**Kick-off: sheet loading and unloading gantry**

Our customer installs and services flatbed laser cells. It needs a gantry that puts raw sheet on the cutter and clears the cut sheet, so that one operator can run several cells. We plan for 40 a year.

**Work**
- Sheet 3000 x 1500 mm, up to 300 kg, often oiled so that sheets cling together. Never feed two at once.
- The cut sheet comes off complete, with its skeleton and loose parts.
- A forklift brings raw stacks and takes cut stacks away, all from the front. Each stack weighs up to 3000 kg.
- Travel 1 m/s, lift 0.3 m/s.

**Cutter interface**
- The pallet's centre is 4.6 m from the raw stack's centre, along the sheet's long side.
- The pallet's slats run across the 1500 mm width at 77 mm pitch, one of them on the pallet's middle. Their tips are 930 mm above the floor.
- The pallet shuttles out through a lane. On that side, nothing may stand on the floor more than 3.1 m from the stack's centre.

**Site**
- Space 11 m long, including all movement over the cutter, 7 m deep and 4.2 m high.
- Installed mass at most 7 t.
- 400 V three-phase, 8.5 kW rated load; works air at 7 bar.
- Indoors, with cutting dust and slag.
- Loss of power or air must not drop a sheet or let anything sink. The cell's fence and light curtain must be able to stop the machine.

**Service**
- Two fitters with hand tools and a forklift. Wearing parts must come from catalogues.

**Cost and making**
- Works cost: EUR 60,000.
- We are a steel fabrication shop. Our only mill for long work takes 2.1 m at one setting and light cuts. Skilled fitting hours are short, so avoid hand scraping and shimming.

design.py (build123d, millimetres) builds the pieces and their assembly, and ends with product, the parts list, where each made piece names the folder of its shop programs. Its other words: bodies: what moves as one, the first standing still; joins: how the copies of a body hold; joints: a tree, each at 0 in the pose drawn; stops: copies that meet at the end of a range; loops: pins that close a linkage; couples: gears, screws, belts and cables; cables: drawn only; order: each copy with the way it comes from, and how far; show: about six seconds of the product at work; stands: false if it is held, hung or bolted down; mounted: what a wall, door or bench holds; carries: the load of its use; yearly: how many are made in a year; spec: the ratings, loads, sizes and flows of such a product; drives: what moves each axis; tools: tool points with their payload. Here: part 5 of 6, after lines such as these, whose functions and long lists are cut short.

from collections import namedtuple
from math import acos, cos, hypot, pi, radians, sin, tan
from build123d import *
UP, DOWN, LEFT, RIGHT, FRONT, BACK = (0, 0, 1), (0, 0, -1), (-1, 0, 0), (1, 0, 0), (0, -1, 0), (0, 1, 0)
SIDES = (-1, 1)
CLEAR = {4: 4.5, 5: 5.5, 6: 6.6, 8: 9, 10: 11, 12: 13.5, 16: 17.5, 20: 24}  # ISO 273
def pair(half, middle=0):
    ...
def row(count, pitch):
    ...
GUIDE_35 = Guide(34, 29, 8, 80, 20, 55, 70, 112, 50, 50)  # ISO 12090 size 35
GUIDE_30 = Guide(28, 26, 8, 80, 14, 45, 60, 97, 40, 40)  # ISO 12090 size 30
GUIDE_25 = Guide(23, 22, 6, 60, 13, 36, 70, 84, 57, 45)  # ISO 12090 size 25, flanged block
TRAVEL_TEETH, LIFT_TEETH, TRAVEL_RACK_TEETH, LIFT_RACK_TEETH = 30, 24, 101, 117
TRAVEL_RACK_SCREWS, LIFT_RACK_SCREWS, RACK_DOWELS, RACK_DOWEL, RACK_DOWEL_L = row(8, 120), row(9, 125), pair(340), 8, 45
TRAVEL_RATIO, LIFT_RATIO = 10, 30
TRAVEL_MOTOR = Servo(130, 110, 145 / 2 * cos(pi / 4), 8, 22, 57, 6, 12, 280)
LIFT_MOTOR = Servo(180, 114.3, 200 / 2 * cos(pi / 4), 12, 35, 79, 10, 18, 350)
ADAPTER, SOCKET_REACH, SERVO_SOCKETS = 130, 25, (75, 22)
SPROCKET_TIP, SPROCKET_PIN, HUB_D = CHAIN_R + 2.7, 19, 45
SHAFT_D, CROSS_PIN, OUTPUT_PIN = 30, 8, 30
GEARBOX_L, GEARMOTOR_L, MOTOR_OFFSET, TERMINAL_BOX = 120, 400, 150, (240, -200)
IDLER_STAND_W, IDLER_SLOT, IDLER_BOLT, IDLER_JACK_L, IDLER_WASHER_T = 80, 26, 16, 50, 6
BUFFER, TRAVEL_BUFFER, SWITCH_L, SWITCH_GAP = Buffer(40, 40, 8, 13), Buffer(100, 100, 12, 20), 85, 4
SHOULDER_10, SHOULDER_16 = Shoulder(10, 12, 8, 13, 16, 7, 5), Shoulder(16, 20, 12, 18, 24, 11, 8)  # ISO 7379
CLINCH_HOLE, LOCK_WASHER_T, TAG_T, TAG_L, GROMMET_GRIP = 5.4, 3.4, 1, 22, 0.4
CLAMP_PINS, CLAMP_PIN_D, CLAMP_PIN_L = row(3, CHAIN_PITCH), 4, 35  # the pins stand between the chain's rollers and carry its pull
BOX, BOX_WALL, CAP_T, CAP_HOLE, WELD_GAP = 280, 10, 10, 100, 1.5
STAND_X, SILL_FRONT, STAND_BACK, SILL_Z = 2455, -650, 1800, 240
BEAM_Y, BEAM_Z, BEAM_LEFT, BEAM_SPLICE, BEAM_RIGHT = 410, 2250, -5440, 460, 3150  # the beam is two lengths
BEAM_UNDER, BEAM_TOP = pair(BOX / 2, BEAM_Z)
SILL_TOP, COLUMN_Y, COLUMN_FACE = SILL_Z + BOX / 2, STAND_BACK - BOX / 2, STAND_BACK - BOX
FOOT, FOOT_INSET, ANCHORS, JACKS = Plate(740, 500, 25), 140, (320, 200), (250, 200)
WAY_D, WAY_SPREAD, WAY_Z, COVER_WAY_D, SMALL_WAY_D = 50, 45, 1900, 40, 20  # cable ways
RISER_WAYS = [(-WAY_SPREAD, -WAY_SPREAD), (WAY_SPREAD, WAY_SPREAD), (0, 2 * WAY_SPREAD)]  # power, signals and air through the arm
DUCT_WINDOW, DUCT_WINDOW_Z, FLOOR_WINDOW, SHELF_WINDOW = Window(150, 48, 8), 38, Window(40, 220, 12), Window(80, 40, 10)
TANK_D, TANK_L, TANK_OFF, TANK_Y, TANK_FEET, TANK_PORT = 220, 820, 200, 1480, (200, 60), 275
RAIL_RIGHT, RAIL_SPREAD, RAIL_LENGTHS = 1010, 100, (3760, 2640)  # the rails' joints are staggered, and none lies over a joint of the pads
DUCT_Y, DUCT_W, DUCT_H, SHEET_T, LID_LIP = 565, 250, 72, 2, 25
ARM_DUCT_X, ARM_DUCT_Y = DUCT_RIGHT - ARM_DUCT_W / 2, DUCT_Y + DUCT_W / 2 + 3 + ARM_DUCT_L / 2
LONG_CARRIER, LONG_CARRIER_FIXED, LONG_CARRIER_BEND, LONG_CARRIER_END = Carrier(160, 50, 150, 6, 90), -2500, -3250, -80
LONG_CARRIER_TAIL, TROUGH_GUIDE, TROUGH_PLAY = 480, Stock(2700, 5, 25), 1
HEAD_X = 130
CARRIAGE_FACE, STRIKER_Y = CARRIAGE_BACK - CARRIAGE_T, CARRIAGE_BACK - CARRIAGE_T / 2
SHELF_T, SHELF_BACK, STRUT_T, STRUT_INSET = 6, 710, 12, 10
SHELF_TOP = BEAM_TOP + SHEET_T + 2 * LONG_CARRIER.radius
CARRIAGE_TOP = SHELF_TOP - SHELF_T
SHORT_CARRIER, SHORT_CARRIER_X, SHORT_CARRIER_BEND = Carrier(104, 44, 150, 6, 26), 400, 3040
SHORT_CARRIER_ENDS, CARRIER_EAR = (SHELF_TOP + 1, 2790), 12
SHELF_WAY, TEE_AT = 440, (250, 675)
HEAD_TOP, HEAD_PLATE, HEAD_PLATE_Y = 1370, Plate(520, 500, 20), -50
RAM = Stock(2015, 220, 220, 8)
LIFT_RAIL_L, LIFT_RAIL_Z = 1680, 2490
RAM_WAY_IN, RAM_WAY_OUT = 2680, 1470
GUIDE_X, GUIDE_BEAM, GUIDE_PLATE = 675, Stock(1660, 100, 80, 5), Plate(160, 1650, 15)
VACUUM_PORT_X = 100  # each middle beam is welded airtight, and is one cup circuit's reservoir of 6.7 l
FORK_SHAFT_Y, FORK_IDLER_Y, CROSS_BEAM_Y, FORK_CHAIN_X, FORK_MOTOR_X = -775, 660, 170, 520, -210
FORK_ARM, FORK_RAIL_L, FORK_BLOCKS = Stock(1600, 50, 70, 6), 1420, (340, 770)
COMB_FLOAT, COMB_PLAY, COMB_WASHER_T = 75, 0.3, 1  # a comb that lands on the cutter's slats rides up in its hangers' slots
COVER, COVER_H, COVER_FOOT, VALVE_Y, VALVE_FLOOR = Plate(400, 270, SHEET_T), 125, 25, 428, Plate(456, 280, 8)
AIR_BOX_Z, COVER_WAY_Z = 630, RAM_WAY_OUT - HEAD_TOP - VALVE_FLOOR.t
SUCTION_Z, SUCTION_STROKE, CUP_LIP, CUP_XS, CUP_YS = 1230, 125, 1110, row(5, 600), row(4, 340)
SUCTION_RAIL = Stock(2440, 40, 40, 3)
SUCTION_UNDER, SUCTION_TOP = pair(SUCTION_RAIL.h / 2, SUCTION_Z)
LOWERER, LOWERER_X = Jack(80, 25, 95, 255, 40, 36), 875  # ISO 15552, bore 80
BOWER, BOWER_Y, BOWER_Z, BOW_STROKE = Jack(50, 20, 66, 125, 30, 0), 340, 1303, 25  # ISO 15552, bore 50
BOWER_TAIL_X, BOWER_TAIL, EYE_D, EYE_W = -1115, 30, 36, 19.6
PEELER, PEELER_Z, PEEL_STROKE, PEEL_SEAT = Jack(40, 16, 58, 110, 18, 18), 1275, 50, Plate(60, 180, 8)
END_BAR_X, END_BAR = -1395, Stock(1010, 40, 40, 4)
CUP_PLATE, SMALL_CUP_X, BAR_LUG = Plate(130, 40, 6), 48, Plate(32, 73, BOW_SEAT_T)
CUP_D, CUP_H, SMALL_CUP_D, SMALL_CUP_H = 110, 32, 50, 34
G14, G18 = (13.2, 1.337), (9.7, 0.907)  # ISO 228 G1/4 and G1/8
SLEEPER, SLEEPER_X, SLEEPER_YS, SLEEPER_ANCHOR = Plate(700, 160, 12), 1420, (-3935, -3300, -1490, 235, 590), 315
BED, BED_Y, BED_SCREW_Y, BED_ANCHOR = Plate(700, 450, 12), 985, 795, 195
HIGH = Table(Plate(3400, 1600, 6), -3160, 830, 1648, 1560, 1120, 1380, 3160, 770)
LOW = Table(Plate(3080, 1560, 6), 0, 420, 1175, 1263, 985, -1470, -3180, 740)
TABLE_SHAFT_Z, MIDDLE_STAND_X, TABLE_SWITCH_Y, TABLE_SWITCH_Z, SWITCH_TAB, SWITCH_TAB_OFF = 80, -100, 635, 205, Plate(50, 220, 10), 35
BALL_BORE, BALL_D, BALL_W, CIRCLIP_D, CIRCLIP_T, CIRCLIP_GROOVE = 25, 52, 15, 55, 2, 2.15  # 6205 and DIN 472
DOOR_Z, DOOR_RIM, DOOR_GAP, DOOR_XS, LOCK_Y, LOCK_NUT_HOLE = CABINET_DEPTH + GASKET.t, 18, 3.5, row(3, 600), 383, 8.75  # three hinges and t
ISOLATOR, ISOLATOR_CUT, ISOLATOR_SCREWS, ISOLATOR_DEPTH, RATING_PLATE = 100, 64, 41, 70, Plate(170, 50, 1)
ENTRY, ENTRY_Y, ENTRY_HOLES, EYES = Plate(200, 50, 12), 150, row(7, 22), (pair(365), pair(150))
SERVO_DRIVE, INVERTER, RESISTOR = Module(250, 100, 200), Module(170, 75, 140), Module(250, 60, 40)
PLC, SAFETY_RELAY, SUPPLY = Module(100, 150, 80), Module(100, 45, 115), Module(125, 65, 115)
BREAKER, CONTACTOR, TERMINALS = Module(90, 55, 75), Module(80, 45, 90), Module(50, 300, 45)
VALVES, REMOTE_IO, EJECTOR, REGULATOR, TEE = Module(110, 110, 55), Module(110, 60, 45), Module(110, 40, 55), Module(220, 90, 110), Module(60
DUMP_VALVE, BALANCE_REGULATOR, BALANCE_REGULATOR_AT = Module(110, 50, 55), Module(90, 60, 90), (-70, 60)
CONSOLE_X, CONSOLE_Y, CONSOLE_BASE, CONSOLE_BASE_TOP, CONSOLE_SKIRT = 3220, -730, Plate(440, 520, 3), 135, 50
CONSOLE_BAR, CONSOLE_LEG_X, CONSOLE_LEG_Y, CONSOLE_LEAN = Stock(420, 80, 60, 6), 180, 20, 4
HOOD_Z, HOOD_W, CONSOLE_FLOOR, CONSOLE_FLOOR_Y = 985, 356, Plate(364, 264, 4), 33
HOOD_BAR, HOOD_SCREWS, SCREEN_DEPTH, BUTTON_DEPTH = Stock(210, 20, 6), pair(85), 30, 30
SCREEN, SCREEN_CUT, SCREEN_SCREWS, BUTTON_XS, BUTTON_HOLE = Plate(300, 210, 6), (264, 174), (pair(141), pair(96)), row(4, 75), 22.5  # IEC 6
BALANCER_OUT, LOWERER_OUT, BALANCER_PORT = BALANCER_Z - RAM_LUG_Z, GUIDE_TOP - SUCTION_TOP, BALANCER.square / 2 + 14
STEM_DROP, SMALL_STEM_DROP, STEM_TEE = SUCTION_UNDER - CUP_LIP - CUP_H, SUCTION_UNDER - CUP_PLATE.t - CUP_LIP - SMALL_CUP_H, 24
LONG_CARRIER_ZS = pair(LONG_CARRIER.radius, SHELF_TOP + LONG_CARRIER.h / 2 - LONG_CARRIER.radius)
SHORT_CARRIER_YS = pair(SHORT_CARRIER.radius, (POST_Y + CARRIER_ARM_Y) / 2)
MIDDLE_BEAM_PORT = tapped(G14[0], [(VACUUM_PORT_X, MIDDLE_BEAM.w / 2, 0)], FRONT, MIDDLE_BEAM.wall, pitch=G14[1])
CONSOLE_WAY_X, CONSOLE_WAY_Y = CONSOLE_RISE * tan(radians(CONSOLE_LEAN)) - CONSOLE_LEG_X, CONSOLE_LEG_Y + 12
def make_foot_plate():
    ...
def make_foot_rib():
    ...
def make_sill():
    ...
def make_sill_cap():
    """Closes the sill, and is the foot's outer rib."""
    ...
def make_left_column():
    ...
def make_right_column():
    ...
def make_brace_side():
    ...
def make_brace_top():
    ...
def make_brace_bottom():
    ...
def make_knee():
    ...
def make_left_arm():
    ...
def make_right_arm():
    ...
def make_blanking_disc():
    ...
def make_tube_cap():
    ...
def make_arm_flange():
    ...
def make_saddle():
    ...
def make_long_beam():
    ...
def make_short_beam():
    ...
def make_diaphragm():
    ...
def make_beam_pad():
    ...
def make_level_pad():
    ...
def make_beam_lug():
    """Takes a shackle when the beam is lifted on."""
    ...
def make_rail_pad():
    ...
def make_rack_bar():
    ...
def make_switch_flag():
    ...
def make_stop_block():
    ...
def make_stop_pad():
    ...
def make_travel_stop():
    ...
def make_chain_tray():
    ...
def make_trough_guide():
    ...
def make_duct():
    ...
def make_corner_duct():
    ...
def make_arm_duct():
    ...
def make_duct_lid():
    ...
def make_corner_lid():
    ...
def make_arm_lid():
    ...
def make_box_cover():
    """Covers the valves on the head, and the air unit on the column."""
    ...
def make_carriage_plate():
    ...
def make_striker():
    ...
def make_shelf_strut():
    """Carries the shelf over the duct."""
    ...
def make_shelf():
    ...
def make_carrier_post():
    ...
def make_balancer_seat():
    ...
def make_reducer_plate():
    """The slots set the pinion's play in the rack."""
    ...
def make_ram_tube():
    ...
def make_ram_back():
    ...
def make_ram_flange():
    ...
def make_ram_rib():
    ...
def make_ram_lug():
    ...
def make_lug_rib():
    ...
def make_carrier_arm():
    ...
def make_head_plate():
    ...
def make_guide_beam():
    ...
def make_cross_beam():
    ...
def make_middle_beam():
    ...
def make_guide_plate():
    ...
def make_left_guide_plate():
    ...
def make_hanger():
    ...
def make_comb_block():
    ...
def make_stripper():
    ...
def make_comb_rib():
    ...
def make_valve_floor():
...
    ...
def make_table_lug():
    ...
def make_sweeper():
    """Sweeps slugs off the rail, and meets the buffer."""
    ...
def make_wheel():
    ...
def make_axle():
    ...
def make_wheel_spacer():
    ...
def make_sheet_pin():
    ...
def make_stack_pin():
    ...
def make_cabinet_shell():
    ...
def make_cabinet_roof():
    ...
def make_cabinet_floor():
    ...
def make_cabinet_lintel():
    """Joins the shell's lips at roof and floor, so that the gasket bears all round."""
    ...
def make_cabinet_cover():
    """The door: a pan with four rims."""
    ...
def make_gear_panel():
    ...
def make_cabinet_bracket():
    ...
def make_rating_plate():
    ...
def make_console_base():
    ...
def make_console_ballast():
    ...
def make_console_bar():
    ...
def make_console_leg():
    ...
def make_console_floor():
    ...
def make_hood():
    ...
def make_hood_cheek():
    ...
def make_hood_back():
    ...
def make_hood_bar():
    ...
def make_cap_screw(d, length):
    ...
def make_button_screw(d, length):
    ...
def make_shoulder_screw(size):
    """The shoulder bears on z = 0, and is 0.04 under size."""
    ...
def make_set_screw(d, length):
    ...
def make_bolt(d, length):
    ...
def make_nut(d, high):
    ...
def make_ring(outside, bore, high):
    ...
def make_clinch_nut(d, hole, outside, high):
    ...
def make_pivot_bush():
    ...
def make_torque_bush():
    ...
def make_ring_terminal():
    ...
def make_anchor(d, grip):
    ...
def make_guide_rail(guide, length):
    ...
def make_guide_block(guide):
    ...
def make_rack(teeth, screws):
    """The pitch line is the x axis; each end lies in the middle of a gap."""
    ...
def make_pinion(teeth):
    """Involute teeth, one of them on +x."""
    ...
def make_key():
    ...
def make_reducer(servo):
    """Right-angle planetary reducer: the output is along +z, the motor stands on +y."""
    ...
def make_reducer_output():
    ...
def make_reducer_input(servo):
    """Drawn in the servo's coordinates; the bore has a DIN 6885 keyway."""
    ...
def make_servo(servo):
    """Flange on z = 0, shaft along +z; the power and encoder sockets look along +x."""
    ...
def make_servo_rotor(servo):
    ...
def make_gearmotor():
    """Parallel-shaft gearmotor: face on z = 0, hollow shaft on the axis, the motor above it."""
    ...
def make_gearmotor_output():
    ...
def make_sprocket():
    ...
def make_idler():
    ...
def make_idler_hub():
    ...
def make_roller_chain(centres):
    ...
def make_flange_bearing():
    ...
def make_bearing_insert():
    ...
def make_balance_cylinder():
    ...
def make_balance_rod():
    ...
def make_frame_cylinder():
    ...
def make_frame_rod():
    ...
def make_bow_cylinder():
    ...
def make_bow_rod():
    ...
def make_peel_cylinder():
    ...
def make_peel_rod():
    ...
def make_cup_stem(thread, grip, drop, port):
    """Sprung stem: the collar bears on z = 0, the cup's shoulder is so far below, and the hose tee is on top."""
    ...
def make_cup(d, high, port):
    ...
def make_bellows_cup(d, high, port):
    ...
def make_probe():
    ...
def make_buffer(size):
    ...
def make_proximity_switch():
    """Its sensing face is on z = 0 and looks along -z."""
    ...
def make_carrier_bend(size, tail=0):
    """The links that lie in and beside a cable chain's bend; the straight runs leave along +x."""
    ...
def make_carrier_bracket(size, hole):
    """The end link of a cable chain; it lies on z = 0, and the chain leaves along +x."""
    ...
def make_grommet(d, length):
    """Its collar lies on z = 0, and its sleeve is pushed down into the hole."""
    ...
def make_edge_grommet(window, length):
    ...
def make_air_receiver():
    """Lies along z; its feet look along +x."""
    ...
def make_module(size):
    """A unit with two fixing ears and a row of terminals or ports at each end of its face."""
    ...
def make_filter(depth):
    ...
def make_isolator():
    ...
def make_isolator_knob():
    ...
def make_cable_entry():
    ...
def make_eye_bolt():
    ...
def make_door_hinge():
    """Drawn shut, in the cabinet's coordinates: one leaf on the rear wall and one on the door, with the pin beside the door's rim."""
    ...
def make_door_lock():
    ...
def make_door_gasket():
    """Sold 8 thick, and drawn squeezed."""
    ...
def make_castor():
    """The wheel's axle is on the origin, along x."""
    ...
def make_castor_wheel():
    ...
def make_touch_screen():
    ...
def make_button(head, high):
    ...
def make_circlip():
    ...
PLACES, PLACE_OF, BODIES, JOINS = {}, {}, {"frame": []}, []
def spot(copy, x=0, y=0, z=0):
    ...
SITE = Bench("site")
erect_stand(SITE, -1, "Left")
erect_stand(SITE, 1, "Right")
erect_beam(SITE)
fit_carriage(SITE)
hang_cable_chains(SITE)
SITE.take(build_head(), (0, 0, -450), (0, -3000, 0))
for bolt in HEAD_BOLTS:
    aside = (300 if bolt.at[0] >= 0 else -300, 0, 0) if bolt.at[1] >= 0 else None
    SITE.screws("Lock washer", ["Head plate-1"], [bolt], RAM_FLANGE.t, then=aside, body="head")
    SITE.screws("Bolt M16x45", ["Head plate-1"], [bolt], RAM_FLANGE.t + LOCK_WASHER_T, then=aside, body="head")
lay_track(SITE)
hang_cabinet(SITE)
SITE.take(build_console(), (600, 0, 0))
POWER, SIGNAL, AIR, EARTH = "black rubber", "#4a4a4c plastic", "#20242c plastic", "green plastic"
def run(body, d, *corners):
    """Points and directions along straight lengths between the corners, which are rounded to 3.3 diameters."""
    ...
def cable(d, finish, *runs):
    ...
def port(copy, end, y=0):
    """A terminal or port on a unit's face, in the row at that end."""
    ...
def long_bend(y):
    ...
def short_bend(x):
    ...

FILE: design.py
def draw_chain_runs():
    for s in row(3, (LONG_CARRIER.w - LONG_CARRIER.h) / 2 - 5):
        for body, x, z in zip(("frame", "carriage"), (LONG_CARRIER_FIXED, LONG_CARRIER_END), LONG_CARRIER_ZS):
            cable(LONG_CARRIER.h, SIGNAL, [[body, (x - LONG_CARRIER.bracket, DUCT_Y + s, z), LEFT], ["long chain", (LONG_CARRIER_BEND + LONG_CARRIER_TAIL, DUCT_Y + s, z), LEFT]])
    for x in pair(SHORT_CARRIER.h / 2, HEAD_X + SHORT_CARRIER_X):
        for body, y, z in zip(("carriage", "head"), SHORT_CARRIER_YS[::-1], SHORT_CARRIER_ENDS):
            cable(SHORT_CARRIER.h, SIGNAL, [[body, (x, y, z + SHORT_CARRIER.bracket), UP], ["short chain", (x, y, SHORT_CARRIER_BEND), UP]])


WIRING_X = STAND_X + BOX / 2 + 320
SHELF_Z = LONG_CARRIER_ZS[1]
Lane = namedtuple("Lane", "d way x y")  # a lead to the carriage: its diameter, its way through the arm, and its place in that
LANES = {"lift power": Lane(12, 0, -10, -8), "travel power": Lane(12, 0, 10, -8), "fork power": Lane(12, 0, 0, 10),
         "lift encoder": Lane(8, 1, -10, -10), "travel encoder": Lane(8, 1, 10, -10), "travel switch": Lane(4, 1, 0, 0),
         "top switch": Lane(4, 1, -8, 6), "bottom switch": Lane(4, 1, -4, 12), "valve stop": Lane(6, 1, -16, 0), "bus": Lane(10, 1, 10, 10),
         "head air": Lane(16, 2, 12, 0), "balance air": Lane(22, 2, -9, 5)}


def riser(lane, z):
    _, way, x, y = LANES[lane]
    return ARM_DUCT_X + RISER_WAYS[way][0] + x, COLUMN_Y + RISER_WAYS[way][1] + y, z


def from_cabinet(lane, start):
    y, z = riser(lane, 0)[1], WAY_Z + LANES[lane].x
    return [start, (WIRING_X, *start[1:]), (WIRING_X, y, z), riser(lane, z)]


def from_air_box(start, y, z):
    """From a unit in the air box into the column, so far off the middle of the way."""
    y, z = COLUMN_Y + 60 + y, AIR_BOX_Z + 60 + z
    return [start, (start[0], y, z), (STAND_X - 60, y, z)]


def trunk(lane, start, x, *corners):
    """From the column through arm, ducts and the long cable chain onto the shelf, along it to x, and on by the corners."""
    widths, k, d = [v.d + 2 for v in LANES.values()], list(LANES).index(lane), LANES[lane].d
    y, z = DUCT_Y + sum(widths[:k]) + (widths[k] - sum(widths)) / 2, LONG_CARRIER_ZS[0]
    up = riser(lane, BEAM_TOP + DUCT_WINDOW_Z + LANES[lane].y)
    return (run("frame", d, *start, up, (up[0], y, up[2]), (STAND_X - 400, y, z), (LONG_CARRIER_FIXED - LONG_CARRIER.bracket, y, z)) + long_bend(y)
            + run("carriage", d, (LONG_CARRIER_END - LONG_CARRIER.bracket, y, SHELF_Z), (x, y, SHELF_Z), *[(c[0], y if c[1] is None else c[1], c[2]) for c in corners]))


def to_head(lane, start, side, *corners, layer=0):
    """On through the short cable chain and down the ram."""
    x, z = HEAD_X + SHORT_CARRIER_X + 20 * side, RAM_WAY_IN - 14 * side
    front, rear = SHORT_CARRIER_YS[0] + layer, SHORT_CARRIER_YS[1]
    ends, under = [e + SHORT_CARRIER.bracket for e in SHORT_CARRIER_ENDS], CARRIAGE_TOP - 85
    return (trunk(lane, start, x, (x, SHELF_WAY, SHELF_Z), (x, SHELF_WAY, under), (x, rear, under), (x, rear, ends[0])) + short_bend(x)
            + run("head", LANES[lane].d, (x, front, ends[1]), (x, front, z), (HEAD_X + 14 * side, front, z), (HEAD_X + 8 * side, 20 * abs(side) - 20, RAM_WAY_OUT + layer), *corners))

def wire_carriage():
    def lead(lane, finish, start, x, *corners):
        cable(LANES[lane].d, finish, trunk(lane, from_cabinet(lane, start), x, *corners))

    for k, kind in enumerate((" power", " encoder")):
        x, y, z = spot("Lift servo-1", LIFT_MOTOR.square / 2 + SOCKET_REACH, 0, SERVO_SOCKETS[k] - LIFT_MOTOR.length)
        lead("lift" + kind, POWER, port("Servo drive-2", 1, 40 * k - 20), x, (x, None, z), (x, y, z))
        x, y, z = spot("Travel servo-1", TRAVEL_MOTOR.square / 2 + SOCKET_REACH, 0, SERVO_SOCKETS[k] - TRAVEL_MOTOR.length)
        out = x + 55 - 20 * k
        lead("travel" + kind, POWER, port("Servo drive-1", 1, 40 * k - 20), out, (out, CARRIAGE_FACE - 10, SHELF_Z), (out, y, z), (x, y, z))
    x, y, z = spot("Proximity switch-1", z=SWITCH_L)
    lead("travel switch", SIGNAL, port("PLC-1", 1, -55), x, (x, y - 20, SHELF_Z), (x, y - 20, z), (x, y, z))
    for k, lane in enumerate(("top switch", "bottom switch")):
        x, y, z = spot(f"Proximity switch-{k + 2}", z=SWITCH_L)
        lead(lane, SIGNAL, port("PLC-1", 1, 15 * k - 40), x - 55, (x - 55, y + 14, SHELF_Z), (x - 55, y + 14, z), (x, y + 14, z), (x, y, z))
    x, y, z = spot("Gearmotor-1", -40, TERMINAL_BOX[0] - 10, TERMINAL_BOX[1])
    cable(LANES["fork power"].d, POWER, to_head("fork power", from_cabinet("fork power", port("Inverter-1", -1)), 0, (HEAD_X, y + 90, RAM_WAY_OUT), (x, y + 90, z), (x, y, z)))
    inside, hose, main = VALVE_Y - COVER.x / 2 + 25, LANES["head air"].d, LANES["balance air"].d
    x, y, z = port("Remote IO-1", 1)
    cable(LANES["bus"].d, SIGNAL, to_head("bus", from_cabinet("bus", port("PLC-1", 1, -10)), 1, (HEAD_X + 8, inside, RAM_WAY_OUT), (x, y, RAM_WAY_OUT), (x, y, z)))
    (x, y, z), over = port("Dump valve-1", 1, -15), RAM_WAY_OUT + 10
    cable(LANES["valve stop"].d, SIGNAL, to_head("valve stop", from_cabinet("valve stop", port("Safety relay-1", 1, 17)), 0.5, (HEAD_X + 4, inside, over), (x, y, over), (x, y, z), layer=10))
    x, y, z = port("Dump valve-1", -1)
    start = from_air_box(spot("Air unit-1", 69, REGULATOR.w / 2, 60), 0, 9)
    cable(hose, AIR, to_head("head air", [*start, riser("head air", start[-1][2])], -1, (HEAD_X - 8, inside, RAM_WAY_OUT), (x, y, z + hose / 2)))
    cable(8, AIR, run("frame", 8, spot("Air unit-1", BALANCE_REGULATOR_AT[0], REGULATOR.w / 2, 60), spot("Balance regulator-1", 0, -BALANCE_REGULATOR.w / 2, 60)))
    tank = STAND_X - BOX / 2 - TANK_OFF + TANK_D / 2 + 20, TANK_Y + TANK_PORT
    start = from_air_box(spot("Balance regulator-1", BALANCE_REGULATOR.h / 2, 0, 60), 0, -9)
    cable(hose, AIR, run("frame", hose, *start, riser("balance air", start[-1][2]), riser("balance air", BEAM_Z - 12), (*tank, BEAM_Z - 12)))
    for side, switch in zip(SIDES, (spot("Air unit-1", 60, REGULATOR.w / 2, 85), spot("Balance regulator-1", BALANCE_REGULATOR.h / 2, 16, 75))):
        start, end = from_air_box(switch, 16 * side, 0), port("PLC-1", -1, 45 + 10 * side)
        y, z = COLUMN_Y + WAY_SPREAD + 3 * side, WAY_Z + 19
        cable(4, SIGNAL, run("frame", 4, *start, (start[-1][0], y, z), (WIRING_X, y, z), (WIRING_X, *end[1:]), end))
    x, y, z = spot("Air tee-1", -TEE.h / 2, 0, SHELF_Z - SHELF_TOP)
    cable(main, AIR, trunk("balance air", [(*tank, BEAM_Z + 8), riser("balance air", BEAM_Z + 8)], x - 220, (x - 60, y, z), (x, y, z)))
    for k, side in enumerate(SIDES):
        a, b, c = spot("Air tee-1", 14 * side, -TEE.w / 2, 48)
        x, y, z = spot(f"Balance cylinder-{k + 1}", BALANCER_PORT, 0, 45)
        cable(hose, AIR, run("carriage", hose, (a, b, c), (a, SHELF_WAY, c), (x, SHELF_WAY - 70 * k, c), (x, y, c), (x, y, z)))
    x, y, z = spot("Air unit-1", -REGULATOR.h / 2, 32, COVER_WAY_Z)
    low, out = SILL_TOP - 40, STAND_BACK + 180
    cable(main, AIR, run("frame", main, (x, y, z), (x, COLUMN_Y, z - 60), (x, COLUMN_Y, low), (x, out, low), (x, out, main / 2)))


def wire_head():
    hose_z, low, loop = SUCTION_TOP + STEM_TEE - 2, HEAD_TOP - GUIDE_BEAM.h - 6, 260

    def drop(start, x, z, y=VALVE_Y):
        return [start, (*start[:2], RAM_WAY_OUT + 10), (HEAD_X + x, y, RAM_WAY_OUT + 10), (HEAD_X + x, y, z)]

    def to_frame(d, start, x, y, *corners):
        """Down through the valve floor, and in a slack bight onto the suction frame."""
        return (run("head", d, *drop(start, x, hose_z), (HEAD_X + x + loop, VALVE_Y, hose_z))
                + run("suction frame", d, (HEAD_X + x + loop, y, hose_z), *corners))

    for k in range(4):
        side = SIDES[k // 2]
        for end, height in enumerate((LOWERER.cap / 2, LOWERER.length - LOWERER.cap / 2)):
            x, y, z = spot(f"Frame cylinder-{k + 1}", z=height)
            lane, start = VALVE_Y + 9 * end, Vector(port("Valve island-1", -1, 44 - 10 * k)) + (0, 9 * end - 4, 0)
            out = x + side * (85 + 10 * (k % 2) + 20 * end)
            cable(8, AIR, run("head", 8, *drop(tuple(start), 10 * k - 95, low, lane), (out, lane, low), (out, y, low), (out, y, z), (x + side * LOWERER.square / 2, y, z)))
        (x, y, z), lane = spot(f"Frame cylinder-{k + 1}", 0, -LOWERER.square / 2, LOWERER.length / 2), VALVE_Y - 8 - 5 * (k % 2)
        cable(4, SIGNAL, run("head", 4, *drop(port("Remote IO-1", 1, 6 * k - 22), side * 60, low, lane), (x - side * 60, lane, low), (x - side * 40, y - 22, low),
                             (x, y - 22, low), (x, y - 22, z), (x, y, z)))
    for k, (side, name) in enumerate(zip(SIDES, ("bow", "rear bow"))):
        inner, outer, right, left = side * CUP_YS[2], side * CUP_YS[3], HEAD_X + CUP_XS[4], HEAD_X + CUP_XS[0]
        swerves = [(x + a, outer + side * b, hose_z) for x in pair(LOWERER_X, HEAD_X) for a, b in ((-120, 0), (0, 34), (120, 0))]
        cable(8, AIR, to_frame(8, port("Ejector-1", -1, -10 * side), 14 * side, side * 110, (left - 45, side * 110, hose_z), (left - 45, inner, hose_z), (right, inner, hose_z)))
        cable(8, AIR, to_frame(8, port("Ejector-2", -1, -10 * side), 23 * side, side * 120, (left + 260, side * 120, hose_z), (left + 260, side * 450, hose_z),
                               (left - 45, side * 450, hose_z), (left - 45, outer, hose_z), *swerves, (right, outer, hose_z)))
        x, y, z = spot(f"Middle beam-{k + 1}", *MIDDLE_BEAM_PORT[0].at)
        under = [] if k else [(x, y + 160, low), (x, y + 60, z)]
        cable(8, AIR, run("head", 8, *drop(port(f"Ejector-{k + 1}", -1), VACUUM_PORT_X, z if k else low, VALVE_Y - 10 * k), *under, (x, y, z)))
        for d, finish, start, lane, along, rise in ((6, AIR, port("Valve island-1", -1, -8 * k), 10 * k - 52, BOWER.length - BOWER.cap / 2, 25),
                                                    (4, SIGNAL, port("Remote IO-1", -1, 17 + 5 * k), 70 + 5 * k, BOWER.length / 2, 32),
                                                    (6, AIR, port("Valve island-1", -1, -16 - 8 * k), 34 + 8 * k, BOWER.cap / 2, 39)):
            (x, y, z), tail, track = spot(f"Bow cylinder-{k + 1}", 0, BOWER.square / 2, along), HEAD_X + BOWER_TAIL_X, side * (25 + rise)
            cable(d, finish, to_frame(d, start, lane, track, (tail + 150, track, hose_z), (tail + 90, y, z + rise), (tail + 50, y, z + rise)),
                  run(name + " cylinder", d, (x + 25, y, z + rise), (x, y, z + rise), (x, y, z)))
        x, y, z = spot(f"Proximity switch-{k + 4}", z=SWITCH_L)
        cable(5, SIGNAL, run("head", 5, *drop(port("Remote IO-1", -1, 10 * k - 20), 80 + 10 * k, low), (x - 90, y, low), (x, y, low), (x, y, z)))
    x, y, z = spot("Double sheet probe-1", z=45)
    cable(6, SIGNAL, to_frame(6, port("Remote IO-1", -1), 65, -80, (x + 130, -80, hose_z), (x + 130, y + 200, z + 30), (x, y, z + 30), (x, y, z)))
    x, y, z = spot("Peel cylinder-1", z=PEELER.length)
    top = z + 30
    cable(6, AIR, to_frame(6, port("Valve island-1", -1, -36), -32, 40, (x + 290, 40, hose_z), (x + 290, 40, top), (x + 290, 140, top)),
          run("end bar", 6, (x, 140, top), (x, y, top), (x, y, z)))
    for k, (d, finish, start, height) in enumerate(((4, SIGNAL, port("Remote IO-1", -1, 6), PEELER.length / 2), (6, AIR, port("Valve island-1", -1, -44), PEELER.cap / 2)), 1):
        (x, y, z), over, track, out = spot("Peel cylinder-1", 0, -PEELER.square / 2, height), top + 8 * k, 40 - 8 * k, 10 + 8 * k
        cable(d, finish, to_frame(d, start, 64 - 6 * k, track, (x + 290, track, hose_z), (x + 290, track, over), (x + 290, 140, over)),
              run("end bar", d, (x, 140, over), (x, y - out, over), (x, y - out, z), (x, y, z)))
    z = SUCTION_UNDER + STEM_TEE - 2
    for k, x in enumerate(pair(SMALL_CUP_X, HEAD_X + END_BAR_X)):
        feed, over = HEAD_X + CUP_XS[0] + 150 + 10 * k, SUCTION_TOP + 4
        humps = [(x, y + a, height) for y in pair(BOWER_Y)[::-1] for a, height in ((80, z), (20, over), (-20, over), (-80, z))]
        cable(4, AIR, to_frame(4, port("Ejector-3", -1, 20 * k - 10), 8 * k - 4, 80 + 8 * k, (feed, 80 + 8 * k, hose_z), (feed, CUP_YS[3] + 20, hose_z + 12)),
              run("end bar", 4, (x, CUP_YS[3] + 20, z), *humps[:-1]), run("peeler", 4, (x, CUP_YS[0] + 20, z), (x, CUP_YS[0], z)))
    links = [(6, SIGNAL, port("Remote IO-1", -1, 12), port("Valve island-1", 1, -40)), (10, AIR, port("Dump valve-1", -1, 15), port("Valve island-1", 1))]
    for k in (1, 2, 3):
        links += [(4, SIGNAL, port("Remote IO-1", 1, 5 + 6 * k), port(f"Ejector-{k}", 1, -10)), (8, AIR, port("Dump valve-1", 1, 24 - 9 * k), port(f"Ejector-{k}", 1, 8))]
    for d, finish, a, b in links:
        cable(d, finish, run("head", d, a, (*a[:2], RAM_WAY_OUT), (*b[:2], RAM_WAY_OUT), b))


def wire_floor():
    def out(k, z):
        x, y, _ = spot("Cable entry-1", ENTRY_HOLES[-1 - k])
        a, _, c = port("Terminal strip-1", -1)
        return y, [(a, y, c), (x, y, c), (x, y, z)]

    here = Vector(CONSOLE_X, CONSOLE_Y, 0)
    screen = [spot("Touch screen-1", x, 1 - SCREEN_CUT[1] / 2, -SCREEN_DEPTH / 2) for x in BUTTON_XS]
    under = [(x, y - 22, z - 65) for x, y, z in screen]
    for k, d, s, ends in ((0, 8, 4, [here + (CONSOLE_WAY_X, CONSOLE_WAY_Y + 4, HOOD_Z + 25), under[0], screen[0]]), (1, 5, -5, [spot("Stop button-1", z=-BUTTON_DEPTH)])):
        y, start = out(k, 5)
        x, turn, foot = STAND_X + 100 + s, SILL_FRONT + FOOT.y - 50 + s, here + (-CONSOLE_LEG_X, CONSOLE_LEG_Y + s, 5)
        cable(d, SIGNAL, run("frame", d, *start, (x, y, 5), (x, turn, 5), (foot.X - 110, turn, 5), foot - (110, 0, 0), foot, foot + (0, 0, CONSOLE_BASE_TOP + CONSOLE_BAR.h + 10),
                             here + (CONSOLE_WAY_X, CONSOLE_WAY_Y + s, HOOD_Z - 10 + 14 * k), *ends))
    for k in (1, 2, 3):
        for x in pair(5):
            tag = [spot(f"Push button-{k}", x, 0, -BUTTON_DEPTH - z) for z in (0, 18)]
            cable(2, SIGNAL, run("frame", 2, *tag, Vector(under[k]) + (x, 0, 0), Vector(screen[k]) + (x, 0, 0)))
    for k, motor, side in ((2, "Gearmotor-3", 1), (3, "Gearmotor-2", -1)):
        y, start = out(k, 7)
        box = spot(motor, 40 * side, TERMINAL_BOX[0] - 10, TERMINAL_BOX[1])
        cable(12, POWER, run("frame", 12, *start, (box[0], y, 7), (box[0], y, box[2]), box))
    for k in (4, 5):
        z, x = BED.t + 4, SLEEPER_X + 20 * (k - 4)
        y, start = out(k, z)
        cable(5, SIGNAL, run("frame", 5, *start, (x, y, z), (x, TABLE_SWITCH_Y, z), (x, TABLE_SWITCH_Y, TABLE_SWITCH_Z), spot(f"Proximity switch-{k + 2}", z=SWITCH_L)))
    y, start = out(6, 8)
    cable(15, POWER, run("frame", 15, *start, (WIRING_X + 20, y, 8), (WIRING_X + 20, STAND_BACK + 110, 8)))


def wire_cabinet():
    def link(d, a, b):
        cable(d, POWER if d > 5 else SIGNAL, run("frame", d, a, (WIRING_X - 25, *a[1:]), (WIRING_X - 25, *b[1:]), b))

    def to_wall(d, a, b):
        cable(d, POWER, run("frame", d, a, (WIRING_X, *a[1:]), (WIRING_X, b[1] + 35, b[2]), (b[0], b[1] + 35, b[2]), b))

    to_wall(8, port("Terminal strip-1", 1, -40), spot("Isolator-1", 0, 20, -ISOLATOR_DEPTH))
    to_wall(8, port("Breaker-1", 1), spot("Isolator-1", 0, -20, -ISOLATOR_DEPTH))
    to_wall(4, port("Power supply-1", -1, 20), spot("Filter fan-1", 0, 54, -60))
    link(8, port("Breaker-1", -1, -10), port("Contactor-1", -1))
    link(8, port("Breaker-1", -1, 10), port("Branch breaker-4", -1))
    link(6, port("Branch breaker-4", 1), port("Power supply-1", 1))
    link(8, port("Contactor-1", 1), port("Contactor-2", -1))
    for k in (1, 2):
        link(6, port(f"Servo drive-{3 - k}", -1, 35), port(f"Braking resistor-{k}", -1))
        a, b, tag = port("Terminal strip-1", 1, 12 * k - 142), spot(f"Ring terminal-{k}", 2 * TAG_L, 0, 3), spot(f"Ring terminal-{k}", TAG_L, 0, 3)
        cable(5, EARTH, run("frame", 5, a, (WIRING_X, *a[1:]), (WIRING_X, *b[1:]), b, tag))
    for k, drive in enumerate(("Servo drive-1", "Servo drive-2", "Inverter-1", "Inverter-2", "Inverter-3")):
        end, breaker = (-1, f"Servo breaker-{k + 1}") if k < 2 else (1, f"Branch breaker-{k - 1}")
        link(8, port("Contactor-2", 1, 7 * k - 14), port(breaker, -1))
        link(7, port(breaker, 1), port(drive, end, -20))
        link(4, port("PLC-1", 1, 10 + 12 * k), port(drive, end))
        link(4, port("Safety relay-1", 1, 7 * k - 14), port(drive, end, 20))
    for k, side in enumerate(SIDES):
        link(8, port(f"Inverter-{k + 2}", -1), port("Terminal strip-1", 1, 20 + 22 * k))
        link(4, port("Safety relay-1", -1, 5 * side), port(f"Contactor-{k + 1}", -1, 14))
    for unit, y in (("PLC-1", -10), ("Safety relay-1", 70)):
        link(4, port("Power supply-1", -1, y / 10 - 10), port(unit, -1, 15))
        link(5, port(unit, -1, -15), port("Terminal strip-1", 1, y))


draw_chain_runs()
wire_carriage()
wire_head()
wire_floor()
wire_cabinet()


BLUE, BLACK, WHITE, DARK, SILVER = "#2c3a78 paint", "#1d1d1f paint", "#f2f2f2 paint", "#323234 paint", "#dcdde0 paint"
GREY, YELLOW, RED, RUBBER = "#3c3c3e plastic", "#f0b018 plastic", "#d8401c plastic", "black rubber"
ZINC, PALE, STEEL, BRIGHT, BLACKENED = "zinc steel", "#e6e6e8 paint", "steel", "chrome", "blackened steel"
S235, S355, DC01, C45 = "mild steel S235", "structural steel S355", "steel DC01", "steel C45"
TRAVEL_SERVO = "servo motor 130, 400 V, 2.6 kW, 10 N m at 2500 rpm, with absolute encoder and 16 N m brake"
LIFT_SERVO = "servo motor 180, 400 V, 3 kW, 19.1 N m at 1500 rpm, 3000 rpm at most, with absolute encoder and 24 N m brake"
TRAVEL_REDUCER, LIFT_REDUCER = (f"right-angle planetary reducer 142, {ratio}:1" for ratio in (TRAVEL_RATIO, LIFT_RATIO))
TRAVEL_RACK, LIFT_RACK = (f"rack and pinion set, module 3, pinion of {teeth} teeth, hardened and ground" for teeth in (TRAVEL_TEETH, LIFT_TEETH))
LONG_CHAIN, SHORT_CHAIN = (f"closed cable chain {c.w} x {c.h}, radius {c.radius}, with end brackets" for c in (LONG_CARRIER, SHORT_CARRIER))
GEARMOTOR = "gear motor 400 V, 0.75 kW, 30:1, 145 N m at 47 rpm, extended hollow shaft 30, cross-drilled, shaft-mounted, with brake and encoder"
IDLER, FLANGE_BEARING = "idler sprocket 08B-1, 21 teeth, on a sealed ball bearing", "flanged ball bearing unit UCFL206"
TRACK_WHEEL = "double-flanged steel track wheel 160 x 60 for a 40 rail, bored for two 6205 bearings and a circlip, 1500 kg"
WHEEL_BEARING = "sealed ball bearing 6205-2RS C3"
BALANCE_CYLINDER = "air cylinder ISO 15552 100 x 1150, low friction, with floating joint"
FRAME_CYLINDER = "air cylinder ISO 15552 80 x 125, extended rod with floating joint, and two magnetic end sensors, 24 V 0.5 W"
BOW_CYLINDER = "air cylinder ISO 15552 50 x 25, swivel eyes on tail and extended rod, and two magnetic end sensors, 24 V 0.5 W"
PEEL_CYLINDER = "compact air cylinder 40 x 50, extended non-rotating rod, and two magnetic end sensors, 24 V 0.5 W"
MAIN_SWITCH, CASTOR = "main switch 400 V 32 A, lockable", "castor 75 with brake, M12 stem"


def made(folder, material, finish):
    return {"folder": folder, "material": material, "finish": finish}


def bought(name, finish, grams, threads=(), **more):
    return {"bought": name, "finish": finish, "grams": grams, "threads": list(threads), **more}


def female(bores):
    return [{"male": False, "d": b.d, "pitch": b.pitch, "from": b.at, "to": tuple(Vector(b.at) + Vector(b.along) * b.depth)} for b in bores]


def male(d, pitch, z, length, y=0):
    return [{"male": True, "d": d, "pitch": pitch, "from": (0, y, z), "to": (0, y, z + length)}]


def copies(name, piece):
    return [place * piece for place in PLACES[name]]


if __name__ == "__main__":
    assembly = Compound(children=[
        *copies("Foot plate", make_foot_plate()),  # Foot plate
        *copies("Foot rib", make_foot_rib()),  # Foot rib
        *copies("Sill", make_sill()),  # Sill
        *copies("Sill cap", make_sill_cap()),  # Sill cap
        *copies("Left column", make_left_column()),  # Left column
        *copies("Right column", make_right_column()),  # Right column
        *copies("Brace side", make_brace_side()),  # Brace side
        *copies("Brace top", make_brace_top()),  # Brace top
        *copies("Brace bottom", make_brace_bottom()),  # Brace bottom
        *copies("Knee", make_knee()),  # Knee
        *copies("Left arm", make_left_arm()),  # Left arm
        *copies("Right arm", make_right_arm()),  # Right arm
        *copies("Blanking disc", make_blanking_disc()),  # Blanking disc
        *copies("Tube cap", make_tube_cap()),  # Tube cap
        *copies("Arm flange", make_arm_flange()),  # Arm flange
        *copies("Saddle", make_saddle()),  # Saddle
        *copies("Cabinet bracket", make_cabinet_bracket()),  # Cabinet bracket
        *copies("Long beam", make_long_beam()),  # Long beam
        *copies("Short beam", make_short_beam()),  # Short beam
        *copies("Diaphragm", make_diaphragm()),  # Diaphragm
        *copies("Beam pad", make_beam_pad()),  # Beam pad
        *copies("Level pad", make_level_pad()),  # Level pad
        *copies("Beam lug", make_beam_lug()),  # Beam lug
        *copies("Rail pad", make_rail_pad()),  # Rail pad
        *copies("Rack bar", make_rack_bar()),  # Rack bar
        *copies("Switch flag", make_switch_flag()),  # Switch flag
        *copies("Stop block", make_stop_block()),  # Stop block
        *copies("Stop pad", make_stop_pad()),  # Stop pad
        *copies("Travel stop", make_travel_stop()),  # Travel stop
        *copies("Trough guide", make_trough_guide()),  # Trough guide
        *copies("Chain tray", make_chain_tray()),  # Chain tray
        *copies("Duct", make_duct()),  # Duct
        *copies("Corner duct", make_corner_duct()),  # Corner duct
        *copies("Arm duct", make_arm_duct()),  # Arm duct
        *copies("Duct lid", make_duct_lid()),  # Duct lid
        *copies("Corner lid", make_corner_lid()),  # Corner lid
        *copies("Arm lid", make_arm_lid()),  # Arm lid
        *copies("Box cover", make_box_cover()),  # Box cover
        *copies("Carriage plate", make_carriage_plate()),  # Carriage plate
        *copies("Striker", make_striker()),  # Striker
        *copies("Shelf strut", make_shelf_strut()),  # Shelf strut
        *copies("Shelf", make_shelf()),  # Shelf
        *copies("Carrier post", make_carrier_post()),  # Carrier post
        *copies("Balancer seat", make_balancer_seat()),  # Balancer seat
        *copies("Reducer plate", make_reducer_plate()),  # Reducer plate
        *copies("Chain clamp", make_chain_clamp()),  # Chain clamp
        *copies("Ram tube", make_ram_tube()),  # Ram tube
        *copies("Ram flange", make_ram_flange()),  # Ram flange
        *copies("Ram rib", make_ram_rib()),  # Ram rib
        *copies("Ram lug", make_ram_lug()),  # Ram lug
        *copies("Lug rib", make_lug_rib()),  # Lug rib
        *copies("Carrier arm", make_carrier_arm()),  # Carrier arm
        *copies("Head plate", make_head_plate()),  # Head plate
        *copies("Guide beam", make_guide_beam()),  # Guide beam
        *copies("Cross beam", make_cross_beam()),  # Cross beam
        *copies("Middle beam", make_middle_beam()),  # Middle beam
        *copies("Guide plate", make_guide_plate()),  # Guide plate
        *copies("Left guide plate", make_left_guide_plate()),  # Left guide plate
        *copies("Hanger", make_hanger()),  # Hanger
        *copies("Stripper", make_stripper()),  # Stripper
        *copies("Comb block", make_comb_block()),  # Comb block
        *copies("Comb rib", make_comb_rib()),  # Comb rib
        *copies("Valve floor", make_valve_floor()),  # Valve floor
        *copies("Head bearing stand", make_head_bearing_stand()),  # Head bearing stand
        *copies("Head motor stand", make_head_motor_stand()),  # Head motor stand
        *copies("Head idler stand", make_head_idler_stand()),  # Head idler stand
        *copies("Fork stop", make_fork_stop()),  # Fork stop
        *copies("Fork stop rib", make_fork_stop_rib()),  # Fork stop rib
        *copies("Fork lug", make_fork_lug()),  # Fork lug
        *copies("Fork bridge", make_fork_bridge()),  # Fork bridge
        *copies("Bridge riser", make_bridge_riser()),  # Bridge riser
        *copies("Fork arm", make_fork_arm()),  # Fork arm
        *copies("Fork rail pad", make_fork_rail_pad()),  # Fork rail pad
        *copies("Fork arm cap", make_fork_arm_cap()),  # Fork arm cap
        *copies("Fork post", make_fork_post()),  # Fork post
        *copies("Post web", make_post_web()),  # Post web
        *copies("Gusset", make_gusset()),  # Gusset
        *copies("Spine", make_spine()),  # Spine
        *copies("Spine cap", make_spine_cap()),  # Spine cap
        *copies("Ram back", make_ram_back()),  # Ram back
        *copies("Tine", make_tine()),  # Tine
        *copies("Tine plug", make_tine_plug()),  # Tine plug
        *copies("Fork shaft", make_fork_shaft()),  # Fork shaft
        *copies("Low shaft", make_low_shaft()),  # Low shaft
        *copies("High shaft", make_high_shaft()),  # High shaft
        *copies("Suction rail", make_suction_rail()),  # Suction rail
        *copies("Suction rung", make_suction_rung()),  # Suction rung
        *copies("Suction tie", make_suction_tie()),  # Suction tie
        *copies("Stem sleeve", make_stem_sleeve()),  # Stem sleeve
        *copies("Rod sleeve", make_rod_sleeve()),  # Rod sleeve
        *copies("Bow seat", make_bow_seat()),  # Bow seat
        *copies("Probe plate", make_probe_plate()),  # Probe plate
        *copies("End bar", make_end_bar()),  # End bar
        *copies("Bar lug", make_bar_lug()),  # Bar lug
        *copies("Bar arm", make_bar_arm()),  # Bar arm
        *copies("Cup plate", make_cup_plate()),  # Cup plate
        *copies("Peel seat", make_peel_seat()),  # Peel seat
        *copies("Sleeper", make_sleeper()),  # Sleeper
        *copies("Drive bed", make_drive_bed()),  # Drive bed
        *copies("Bed tie", make_bed_tie()),  # Bed tie
        *copies("Track bearing stand", make_track_bearing_stand()),  # Track bearing stand
        *copies("Track motor stand", make_track_motor_stand()),  # Track motor stand
        *copies("Track idler stand", make_track_idler_stand()),  # Track idler stand
        *copies("Switch tab", make_switch_tab()),  # Switch tab
        *copies("Rail stop", make_stop_block()),  # Rail stop
        *copies("Outer rail", make_outer_rail()),  # Outer rail
        *copies("Inner rail", make_inner_rail()),  # Inner rail
        *copies("Rail cleat", make_rail_cleat()),  # Rail cleat
        *copies("High leg", make_high_leg()),  # High leg
        *copies("Low leg", make_low_leg()),  # Low leg
        *copies("High bearer", make_high_bearer()),  # High bearer
        *copies("Pin sleeve", make_pin_sleeve()),  # Pin sleeve
        *copies("Low bearer", make_low_bearer()),  # Low bearer
        *copies("High joist", make_high_joist()),  # High joist
        *copies("Low joist", make_low_joist()),  # Low joist
        *copies("High edge tube", make_high_edge_tube()),  # High edge tube
        *copies("Low edge tube", make_low_edge_tube()),  # Low edge tube
        *copies("Low end tube", make_low_end_tube()),  # Low end tube
        *copies("Outrigger", make_outrigger()),  # Outrigger
        *copies("High deck", make_high_deck()),  # High deck
        *copies("Low deck", make_low_deck()),  # Low deck
        *copies("Back stop", make_back_stop()),  # Back stop
        *copies("Table lug", make_table_lug()),  # Table lug
        *copies("Stack pin", make_stack_pin()),  # Stack pin
        *copies("Side panel", make_side_panel()),  # Side panel
        *copies("Sweeper", make_sweeper()),  # Sweeper
        *copies("Wheel spacer", make_wheel_spacer()),  # Wheel spacer
        *copies("Wheel", make_wheel()),  # Wheel
        *copies("Axle", make_axle()),  # Axle
        *copies("Sheet pin", make_sheet_pin()),  # Sheet pin
        *copies("Cabinet shell", make_cabinet_shell()),  # Cabinet shell
        *copies("Cabinet roof", make_cabinet_roof()),  # Cabinet roof
        *copies("Cabinet floor", make_cabinet_floor()),  # Cabinet floor
        *copies("Cabinet lintel", make_cabinet_lintel()),  # Cabinet lintel
        *copies("Cabinet cover", make_cabinet_cover()),  # Cabinet cover
        *copies("Console base", make_console_base()),  # Console base
        *copies("Console ballast", make_console_ballast()),  # Console ballast
        *copies("Hood", make_hood()),  # Hood
        *copies("Hood cheek", make_hood_cheek()),  # Hood cheek
        *copies("Hood back", make_hood_back()),  # Hood back
        *copies("Rating plate", make_rating_plate()),  # Rating plate
        *copies("Hood bar", make_hood_bar()),  # Hood bar
        *copies("Gear panel", make_gear_panel()),  # Gear panel
        *copies("Console bar", make_console_bar()),  # Console bar
        *copies("Console leg", make_console_leg()),  # Console leg
        *copies("Console floor", make_console_floor()),  # Console floor
        *copies("Screw M5x16", make_cap_screw(5, 16)),  # Screw M5x16
        *copies("Screw M5x20", make_cap_screw(5, 20)),  # Screw M5x20
        *copies("Screw M6x16", make_cap_screw(6, 16)),  # Screw M6x16
        *copies("Screw M6x20", make_cap_screw(6, 20)),  # Screw M6x20
        *copies("Screw M8x20", make_cap_screw(8, 20)),  # Screw M8x20
        *copies("Screw M8x25", make_cap_screw(8, 25)),  # Screw M8x25
        *copies("Screw M8x30", make_cap_screw(8, 30)),  # Screw M8x30
        *copies("Screw M8x35", make_cap_screw(8, 35)),  # Screw M8x35
        *copies("Screw M10x16", make_cap_screw(10, 16)),  # Screw M10x16
        *copies("Screw M10x25", make_cap_screw(10, 25)),  # Screw M10x25
        *copies("Screw M10x30", make_cap_screw(10, 30)),  # Screw M10x30
        *copies("Screw M10x35", make_cap_screw(10, 35)),  # Screw M10x35
        *copies("Screw M10x90", make_cap_screw(10, 90)),  # Screw M10x90
        *copies("Screw M12x35", make_cap_screw(12, 35)),  # Screw M12x35
        *copies("Screw M14x25", make_cap_screw(14, 25)),  # Screw M14x25
        *copies("Button screw M4x8", make_button_screw(4, 8)),  # Button screw M4x8
        *copies("Button screw M4x12", make_button_screw(4, 12)),  # Button screw M4x12
        *copies("Button screw M5x8", make_button_screw(5, 8)),  # Button screw M5x8
        *copies("Button screw M5x10", make_button_screw(5, 10)),  # Button screw M5x10
        *copies("Button screw M6x12", make_button_screw(6, 12)),  # Button screw M6x12
        *copies("Button screw M6x40", make_button_screw(6, 40)),  # Button screw M6x40
        *copies("Set screw M6x8", make_set_screw(6, 8)),  # Set screw M6x8
        *copies("Set screw M8x8", make_set_screw(8, 8)),  # Set screw M8x8
        *copies("Bolt M16x40", make_bolt(16, 40)),  # Bolt M16x40
        *copies("Bolt M16x45", make_bolt(16, 45)),  # Bolt M16x45
        *copies("Bolt M16x90", make_bolt(16, 90)),  # Bolt M16x90
        *copies("Bolt M16x140", make_bolt(16, 140)),  # Bolt M16x140
        *copies("Jack screw", make_bolt(20, 60)),  # Jack screw
        *copies("Idler jack screw", make_bolt(6, IDLER_JACK_L)),  # Idler jack screw
        *copies("Rod nut", make_nut(20, 18)),  # Rod nut
        *copies("Nut M16", make_nut(16, 14.8)),  # Nut M16
        *copies("Nut M8", make_nut(8, 6.8)),  # Nut M8
        *copies("Thin nut M16", make_nut(16, 8)),  # Thin nut M16
        *copies("Thin nut M12", make_nut(12, 6)),  # Thin nut M12
        *copies("Switch nut", make_nut(12, 6)),  # Switch nut
        *copies("Nut M5", make_nut(5, 4.7)),  # Nut M5
        *copies("Nut M6", make_nut(6, 5.2)),  # Nut M6
        *copies("Clinch nut", make_clinch_nut(4, CLINCH_HOLE, 7.9, 2)),  # Clinch nut
        *copies("Clinch nut M6", make_clinch_nut(6, LOCK_NUT_HOLE, 11, 4)),  # Clinch nut M6
        *copies("Earth stud", make_ring(6, 0, 16)),  # Earth stud
        *copies("Panel stud", make_ring(6, 0, 16)),  # Panel stud
        *copies("Rack dowel", make_ring(RACK_DOWEL, 0, RACK_DOWEL_L)),  # Rack dowel
        *copies("Clamp pin", make_ring(CLAMP_PIN_D, 0, CLAMP_PIN_L)),  # Clamp pin
        *copies("Shoulder screw 10", make_shoulder_screw(SHOULDER_10)),  # Shoulder screw 10
        *copies("Shoulder screw 16", make_shoulder_screw(SHOULDER_16)),  # Shoulder screw 16
        *copies("Wheel bearing outer", make_ring(BALL_D, 34, BALL_W)),  # Wheel bearing outer
        *copies("Wheel bearing inner", make_ring(33.6, BALL_BORE, BALL_W)),  # Wheel bearing inner
        *copies("Way grommet", make_grommet(WAY_D, BOX_WALL + SHEET_T)),  # Way grommet
        *copies("Cover grommet", make_grommet(COVER_WAY_D, 2 * COVER.t)),  # Cover grommet
        *copies("Small grommet", make_grommet(SMALL_WAY_D, RAM.wall)),  # Small grommet
        *copies("Arm sleeve", make_grommet(WAY_D, BOX + SHEET_T)),  # Arm sleeve
        *copies("Console sleeve", make_grommet(SMALL_WAY_D, CONSOLE_BAR.h + CONSOLE_BASE.t)),  # Console sleeve
        *copies("Duct grommet", make_edge_grommet(DUCT_WINDOW, SHEET_T)),  # Duct grommet
        *copies("Floor grommet", make_edge_grommet(FLOOR_WINDOW, VALVE_FLOOR.t)),  # Floor grommet
        *copies("Dowel", make_ring(12, 7, 40)),  # Dowel
        *copies("Cross pin", make_ring(CROSS_PIN, 5, HUB_D)),  # Cross pin
        *copies("Lock washer", make_ring(25.4, 17, LOCK_WASHER_T)),  # Lock washer
        *copies("Idler washer", make_ring(40, 17, IDLER_WASHER_T)),  # Idler washer
        *copies("Comb washer", make_ring(16, 10.1, COMB_WASHER_T)),  # Comb washer
        *copies("Pivot bush", make_pivot_bush()),  # Pivot bush
        *copies("Torque bush", make_torque_bush()),  # Torque bush
        *copies("Ring terminal", make_ring_terminal()),  # Ring terminal
        *copies("Shelf grommet", make_edge_grommet(SHELF_WINDOW, SHELF_T)),  # Shelf grommet
        *copies("Circlip", make_circlip()),  # Circlip
        *copies("Key", make_key()),  # Key
        *copies("Stand anchor", make_anchor(20, FOOT.t)),  # Stand anchor
        *copies("Track anchor", make_anchor(12, SLEEPER.t)),  # Track anchor

        *copies("Travel rail", make_guide_rail(GUIDE_35, RAIL_LENGTHS[0])),  # Travel rail
        *copies("Short travel rail", make_guide_rail(GUIDE_35, RAIL_LENGTHS[1])),  # Short travel rail
        *copies("Travel block", make_guide_block(GUIDE_35)),  # Travel block
        *copies("Lift rail", make_guide_rail(GUIDE_30, LIFT_RAIL_L)),  # Lift rail
        *copies("Lift block", make_guide_block(GUIDE_30)),  # Lift block
        *copies("Fork rail", make_guide_rail(GUIDE_25, FORK_RAIL_L)),  # Fork rail
        *copies("Fork block", make_guide_block(GUIDE_25)),  # Fork block
        *copies("Travel rack", make_rack(TRAVEL_RACK_TEETH, TRAVEL_RACK_SCREWS)),  # Travel rack
        *copies("Lift rack", make_rack(LIFT_RACK_TEETH, LIFT_RACK_SCREWS)),  # Lift rack
        *copies("Travel pinion", make_pinion(TRAVEL_TEETH)),  # Travel pinion
        *copies("Travel reducer", make_reducer(TRAVEL_MOTOR)),  # Travel reducer
        *copies("Travel reducer output", make_reducer_output()),  # Travel reducer output
        *copies("Travel reducer input", make_reducer_input(TRAVEL_MOTOR)),  # Travel reducer input
        *copies("Travel servo", make_servo(TRAVEL_MOTOR)),  # Travel servo
        *copies("Travel servo rotor", make_servo_rotor(TRAVEL_MOTOR)),  # Travel servo rotor
        *copies("Lift pinion", make_pinion(LIFT_TEETH)),  # Lift pinion
        *copies("Lift reducer", make_reducer(LIFT_MOTOR)),  # Lift reducer
        *copies("Lift reducer output", make_reducer_output()),  # Lift reducer output
        *copies("Lift reducer input", make_reducer_input(LIFT_MOTOR)),  # Lift reducer input
        *copies("Lift servo", make_servo(LIFT_MOTOR)),  # Lift servo
        *copies("Lift servo rotor", make_servo_rotor(LIFT_MOTOR)),  # Lift servo rotor
        *copies("Gearmotor", make_gearmotor()),  # Gearmotor
        *copies("Gearmotor output", make_gearmotor_output()),  # Gearmotor output
        *copies("Sprocket", make_sprocket()),  # Sprocket
        *copies("Idler", make_idler()),  # Idler
        *copies("Idler hub", make_idler_hub()),  # Idler hub
        *copies("Fork chain", make_roller_chain(FORK_IDLER_Y - FORK_SHAFT_Y)),  # Fork chain
        *copies("Low chain", make_roller_chain(LOW.shaft_y - SLEEPER_YS[1])),  # Low chain
        *copies("High chain", make_roller_chain(HIGH.shaft_y - SLEEPER_YS[1])),  # High chain
        *copies("Flange bearing", make_flange_bearing()),  # Flange bearing
        *copies("Bearing insert", make_bearing_insert()),  # Bearing insert
        *copies("Balance cylinder", make_balance_cylinder()),  # Balance cylinder
        *copies("Balance rod", make_balance_rod()),  # Balance rod
        *copies("Frame cylinder", make_frame_cylinder()),  # Frame cylinder
        *copies("Frame rod", make_frame_rod()),  # Frame rod
        *copies("Bow cylinder", make_bow_cylinder()),  # Bow cylinder
        *copies("Bow rod", make_bow_rod()),  # Bow rod
        *copies("Peel cylinder", make_peel_cylinder()),  # Peel cylinder
        *copies("Peel rod", make_peel_rod()),  # Peel rod
        *copies("Cup stem", make_cup_stem(16, SUCTION_RAIL.h, STEM_DROP, G14)),  # Cup stem
        *copies("Small cup stem", make_cup_stem(12, CUP_PLATE.t, SMALL_STEM_DROP, G18)),  # Small cup stem
        *copies("Suction cup", make_cup(CUP_D, CUP_H, G14)),  # Suction cup
        *copies("Small cup", make_bellows_cup(SMALL_CUP_D, SMALL_CUP_H, G18)),  # Small cup
        *copies("Double sheet probe", make_probe()),  # Double sheet probe
        *copies("Buffer", make_buffer(BUFFER)),  # Buffer
        *copies("Travel buffer", make_buffer(TRAVEL_BUFFER)),  # Travel buffer
        *copies("Proximity switch", make_proximity_switch()),  # Proximity switch
        *copies("Long chain bend", make_carrier_bend(LONG_CARRIER, LONG_CARRIER_TAIL)),  # Long chain bend
        *copies("Long chain bracket", make_carrier_bracket(LONG_CARRIER, CLEAR[5])),  # Long chain bracket
        *copies("Short chain bend", make_carrier_bend(SHORT_CARRIER)),  # Short chain bend
        *copies("Short chain bracket", make_carrier_bracket(SHORT_CARRIER, 6)),  # Short chain bracket
        *copies("Air receiver", make_air_receiver()),  # Air receiver
        *copies("Air unit", make_module(REGULATOR)),  # Air unit
        *copies("Balance regulator", make_module(BALANCE_REGULATOR)),  # Balance regulator
        *copies("Air tee", make_module(TEE)),  # Air tee
        *copies("Valve island", make_module(VALVES)),  # Valve island
        *copies("Dump valve", make_module(DUMP_VALVE)),  # Dump valve
        *copies("Remote IO", make_module(REMOTE_IO)),  # Remote IO
        *copies("Ejector", make_module(EJECTOR)),  # Ejector
        *copies("Servo drive", make_module(SERVO_DRIVE)),  # Servo drive
        *copies("Braking resistor", make_module(RESISTOR)),  # Braking resistor
        *copies("Inverter", make_module(INVERTER)),  # Inverter
        *copies("PLC", make_module(PLC)),  # PLC
        *copies("Safety relay", make_module(SAFETY_RELAY)),  # Safety relay
        *copies("Power supply", make_module(SUPPLY)),  # Power supply
        *copies("Breaker", make_module(BREAKER)),  # Breaker
        *copies("Servo breaker", make_module(BREAKER)),  # Servo breaker
        *copies("Branch breaker", make_module(BREAKER)),  # Branch breaker
        *copies("Contactor", make_module(CONTACTOR)),  # Contactor
        *copies("Terminal strip", make_module(TERMINALS)),  # Terminal strip
        *copies("Filter fan", make_filter(60)),  # Filter fan
        *copies("Outlet filter", make_filter(18)),  # Outlet filter
        *copies("Isolator", make_isolator()),  # Isolator
        *copies("Isolator knob", make_isolator_knob()),  # Isolator knob
        *copies("Cable entry", make_cable_entry()),  # Cable entry
        *copies("Eye bolt", make_eye_bolt()),  # Eye bolt
        *copies("Door hinge", make_door_hinge()),  # Door hinge
        *copies("Door lock", make_door_lock()),  # Door lock
        *copies("Door gasket", make_door_gasket()),  # Door gasket
        *copies("Castor", make_castor()),  # Castor
        *copies("Castor wheel", make_castor_wheel()),  # Castor wheel
        *copies("Touch screen", make_touch_screen()),  # Touch screen
        *copies("Stop button", make_button(40, 30)),  # Stop button
        *copies("Push button", make_button(24, 12)),  # Push button
        *copies("Button nut", make_ring(30, 22, 7)),  # Button nut
    ])

product = {
    "name": "Cantilever sheet loading and unloading gantry",
    "yearly": 40,
    "pieces": {
        "Foot plate": made("foot_plate", S235, BLUE),
        "Foot rib": made("foot_rib", S235, BLUE),
        "Sill": made("sill", S235, BLUE),
        "Sill cap": made("sill_cap", S235, BLUE),
        "Left column": made("left_column", S235, BLUE),
        "Right column": made("right_column", S235, BLUE),
        "Brace side": made("brace_side", S235, BLUE),
        "Brace top": made("brace_top", S235, BLUE),
        "Brace bottom": made("brace_bottom", S235, BLUE),
        "Knee": made("knee", S235, BLUE),
        "Left arm": made("left_arm", S235, BLUE),
        "Right arm": made("right_arm", S235, BLUE),
        "Blanking disc": made("blanking_disc", S235, BLUE),
        "Tube cap": made("tube_cap", S235, BLUE),
        "Arm flange": made("arm_flange", S235, BLUE),
        "Saddle": made("saddle", S235, BLUE),
        "Cabinet bracket": made("cabinet_bracket", S235, BLUE),
        "Long beam": made("long_beam", S235, BLUE),
        "Short beam": made("short_beam", S235, BLUE),
        "Diaphragm": made("diaphragm", S235, BLUE),
        "Beam pad": made("beam_pad", S235, BLUE),
        "Level pad": made("level_pad", S235, BLUE),
        "Beam lug": made("beam_lug", S235, BLUE),
        "Rail pad": made("rail_pad", S235, BLUE),
        "Rack bar": made("rack_bar", S235, BLUE),
        "Switch flag": made("switch_flag", S235, BLUE),
        "Stop block": made("stop_block", S235, BLUE),
        "Stop pad": made("stop_pad", S235, BLUE),
        "Travel stop": made("travel_stop", S235, BLUE),
        "Trough guide": made("trough_guide", S235, BLUE),
        "Chain tray": made("chain_tray", DC01, BLUE),
        "Duct": made("duct", DC01, BLUE),
        "Corner duct": made("corner_duct", DC01, BLUE),
        "Arm duct": made("arm_duct", DC01, BLUE),
        "Duct lid": made("duct_lid", DC01, BLUE),
        "Corner lid": made("corner_lid", DC01, BLUE),
        "Arm lid": made("arm_lid", DC01, BLUE),
        "Box cover": made("box_cover", DC01, BLUE),
        "Carriage plate": made("carriage_plate", S235, BLUE),
        "Striker": made("striker", S235, BLUE),
        "Shelf strut": made("shelf_strut", S235, BLUE),
        "Shelf": made("shelf", S235, BLUE),
        "Carrier post": made("carrier_post", S235, BLUE),
        "Balancer seat": made("balancer_seat", S235, BLUE),
        "Reducer plate": made("reducer_plate", S235, BLACKENED),
        "Chain clamp": made("chain_clamp", S235, BLACKENED),
        "Ram tube": made("ram_tube", S235, BLUE),
        "Ram flange": made("ram_flange", S235, BLUE),
        "Ram rib": made("ram_rib", S235, BLUE),
        "Ram lug": made("ram_lug", S235, BLUE),
        "Lug rib": made("lug_rib", S235, BLUE),
        "Carrier arm": made("carrier_arm", S235, BLUE),
        "Head plate": made("head_plate", S235, BLUE),
        "Guide beam": made("guide_beam", S235, BLUE),
        "Cross beam": made("cross_beam", S235, BLUE),
        "Middle beam": made("middle_beam", S235, BLUE),
        "Guide plate": made("guide_plate", S235, BLUE),
        "Left guide plate": made("left_guide_plate", S235, BLUE),
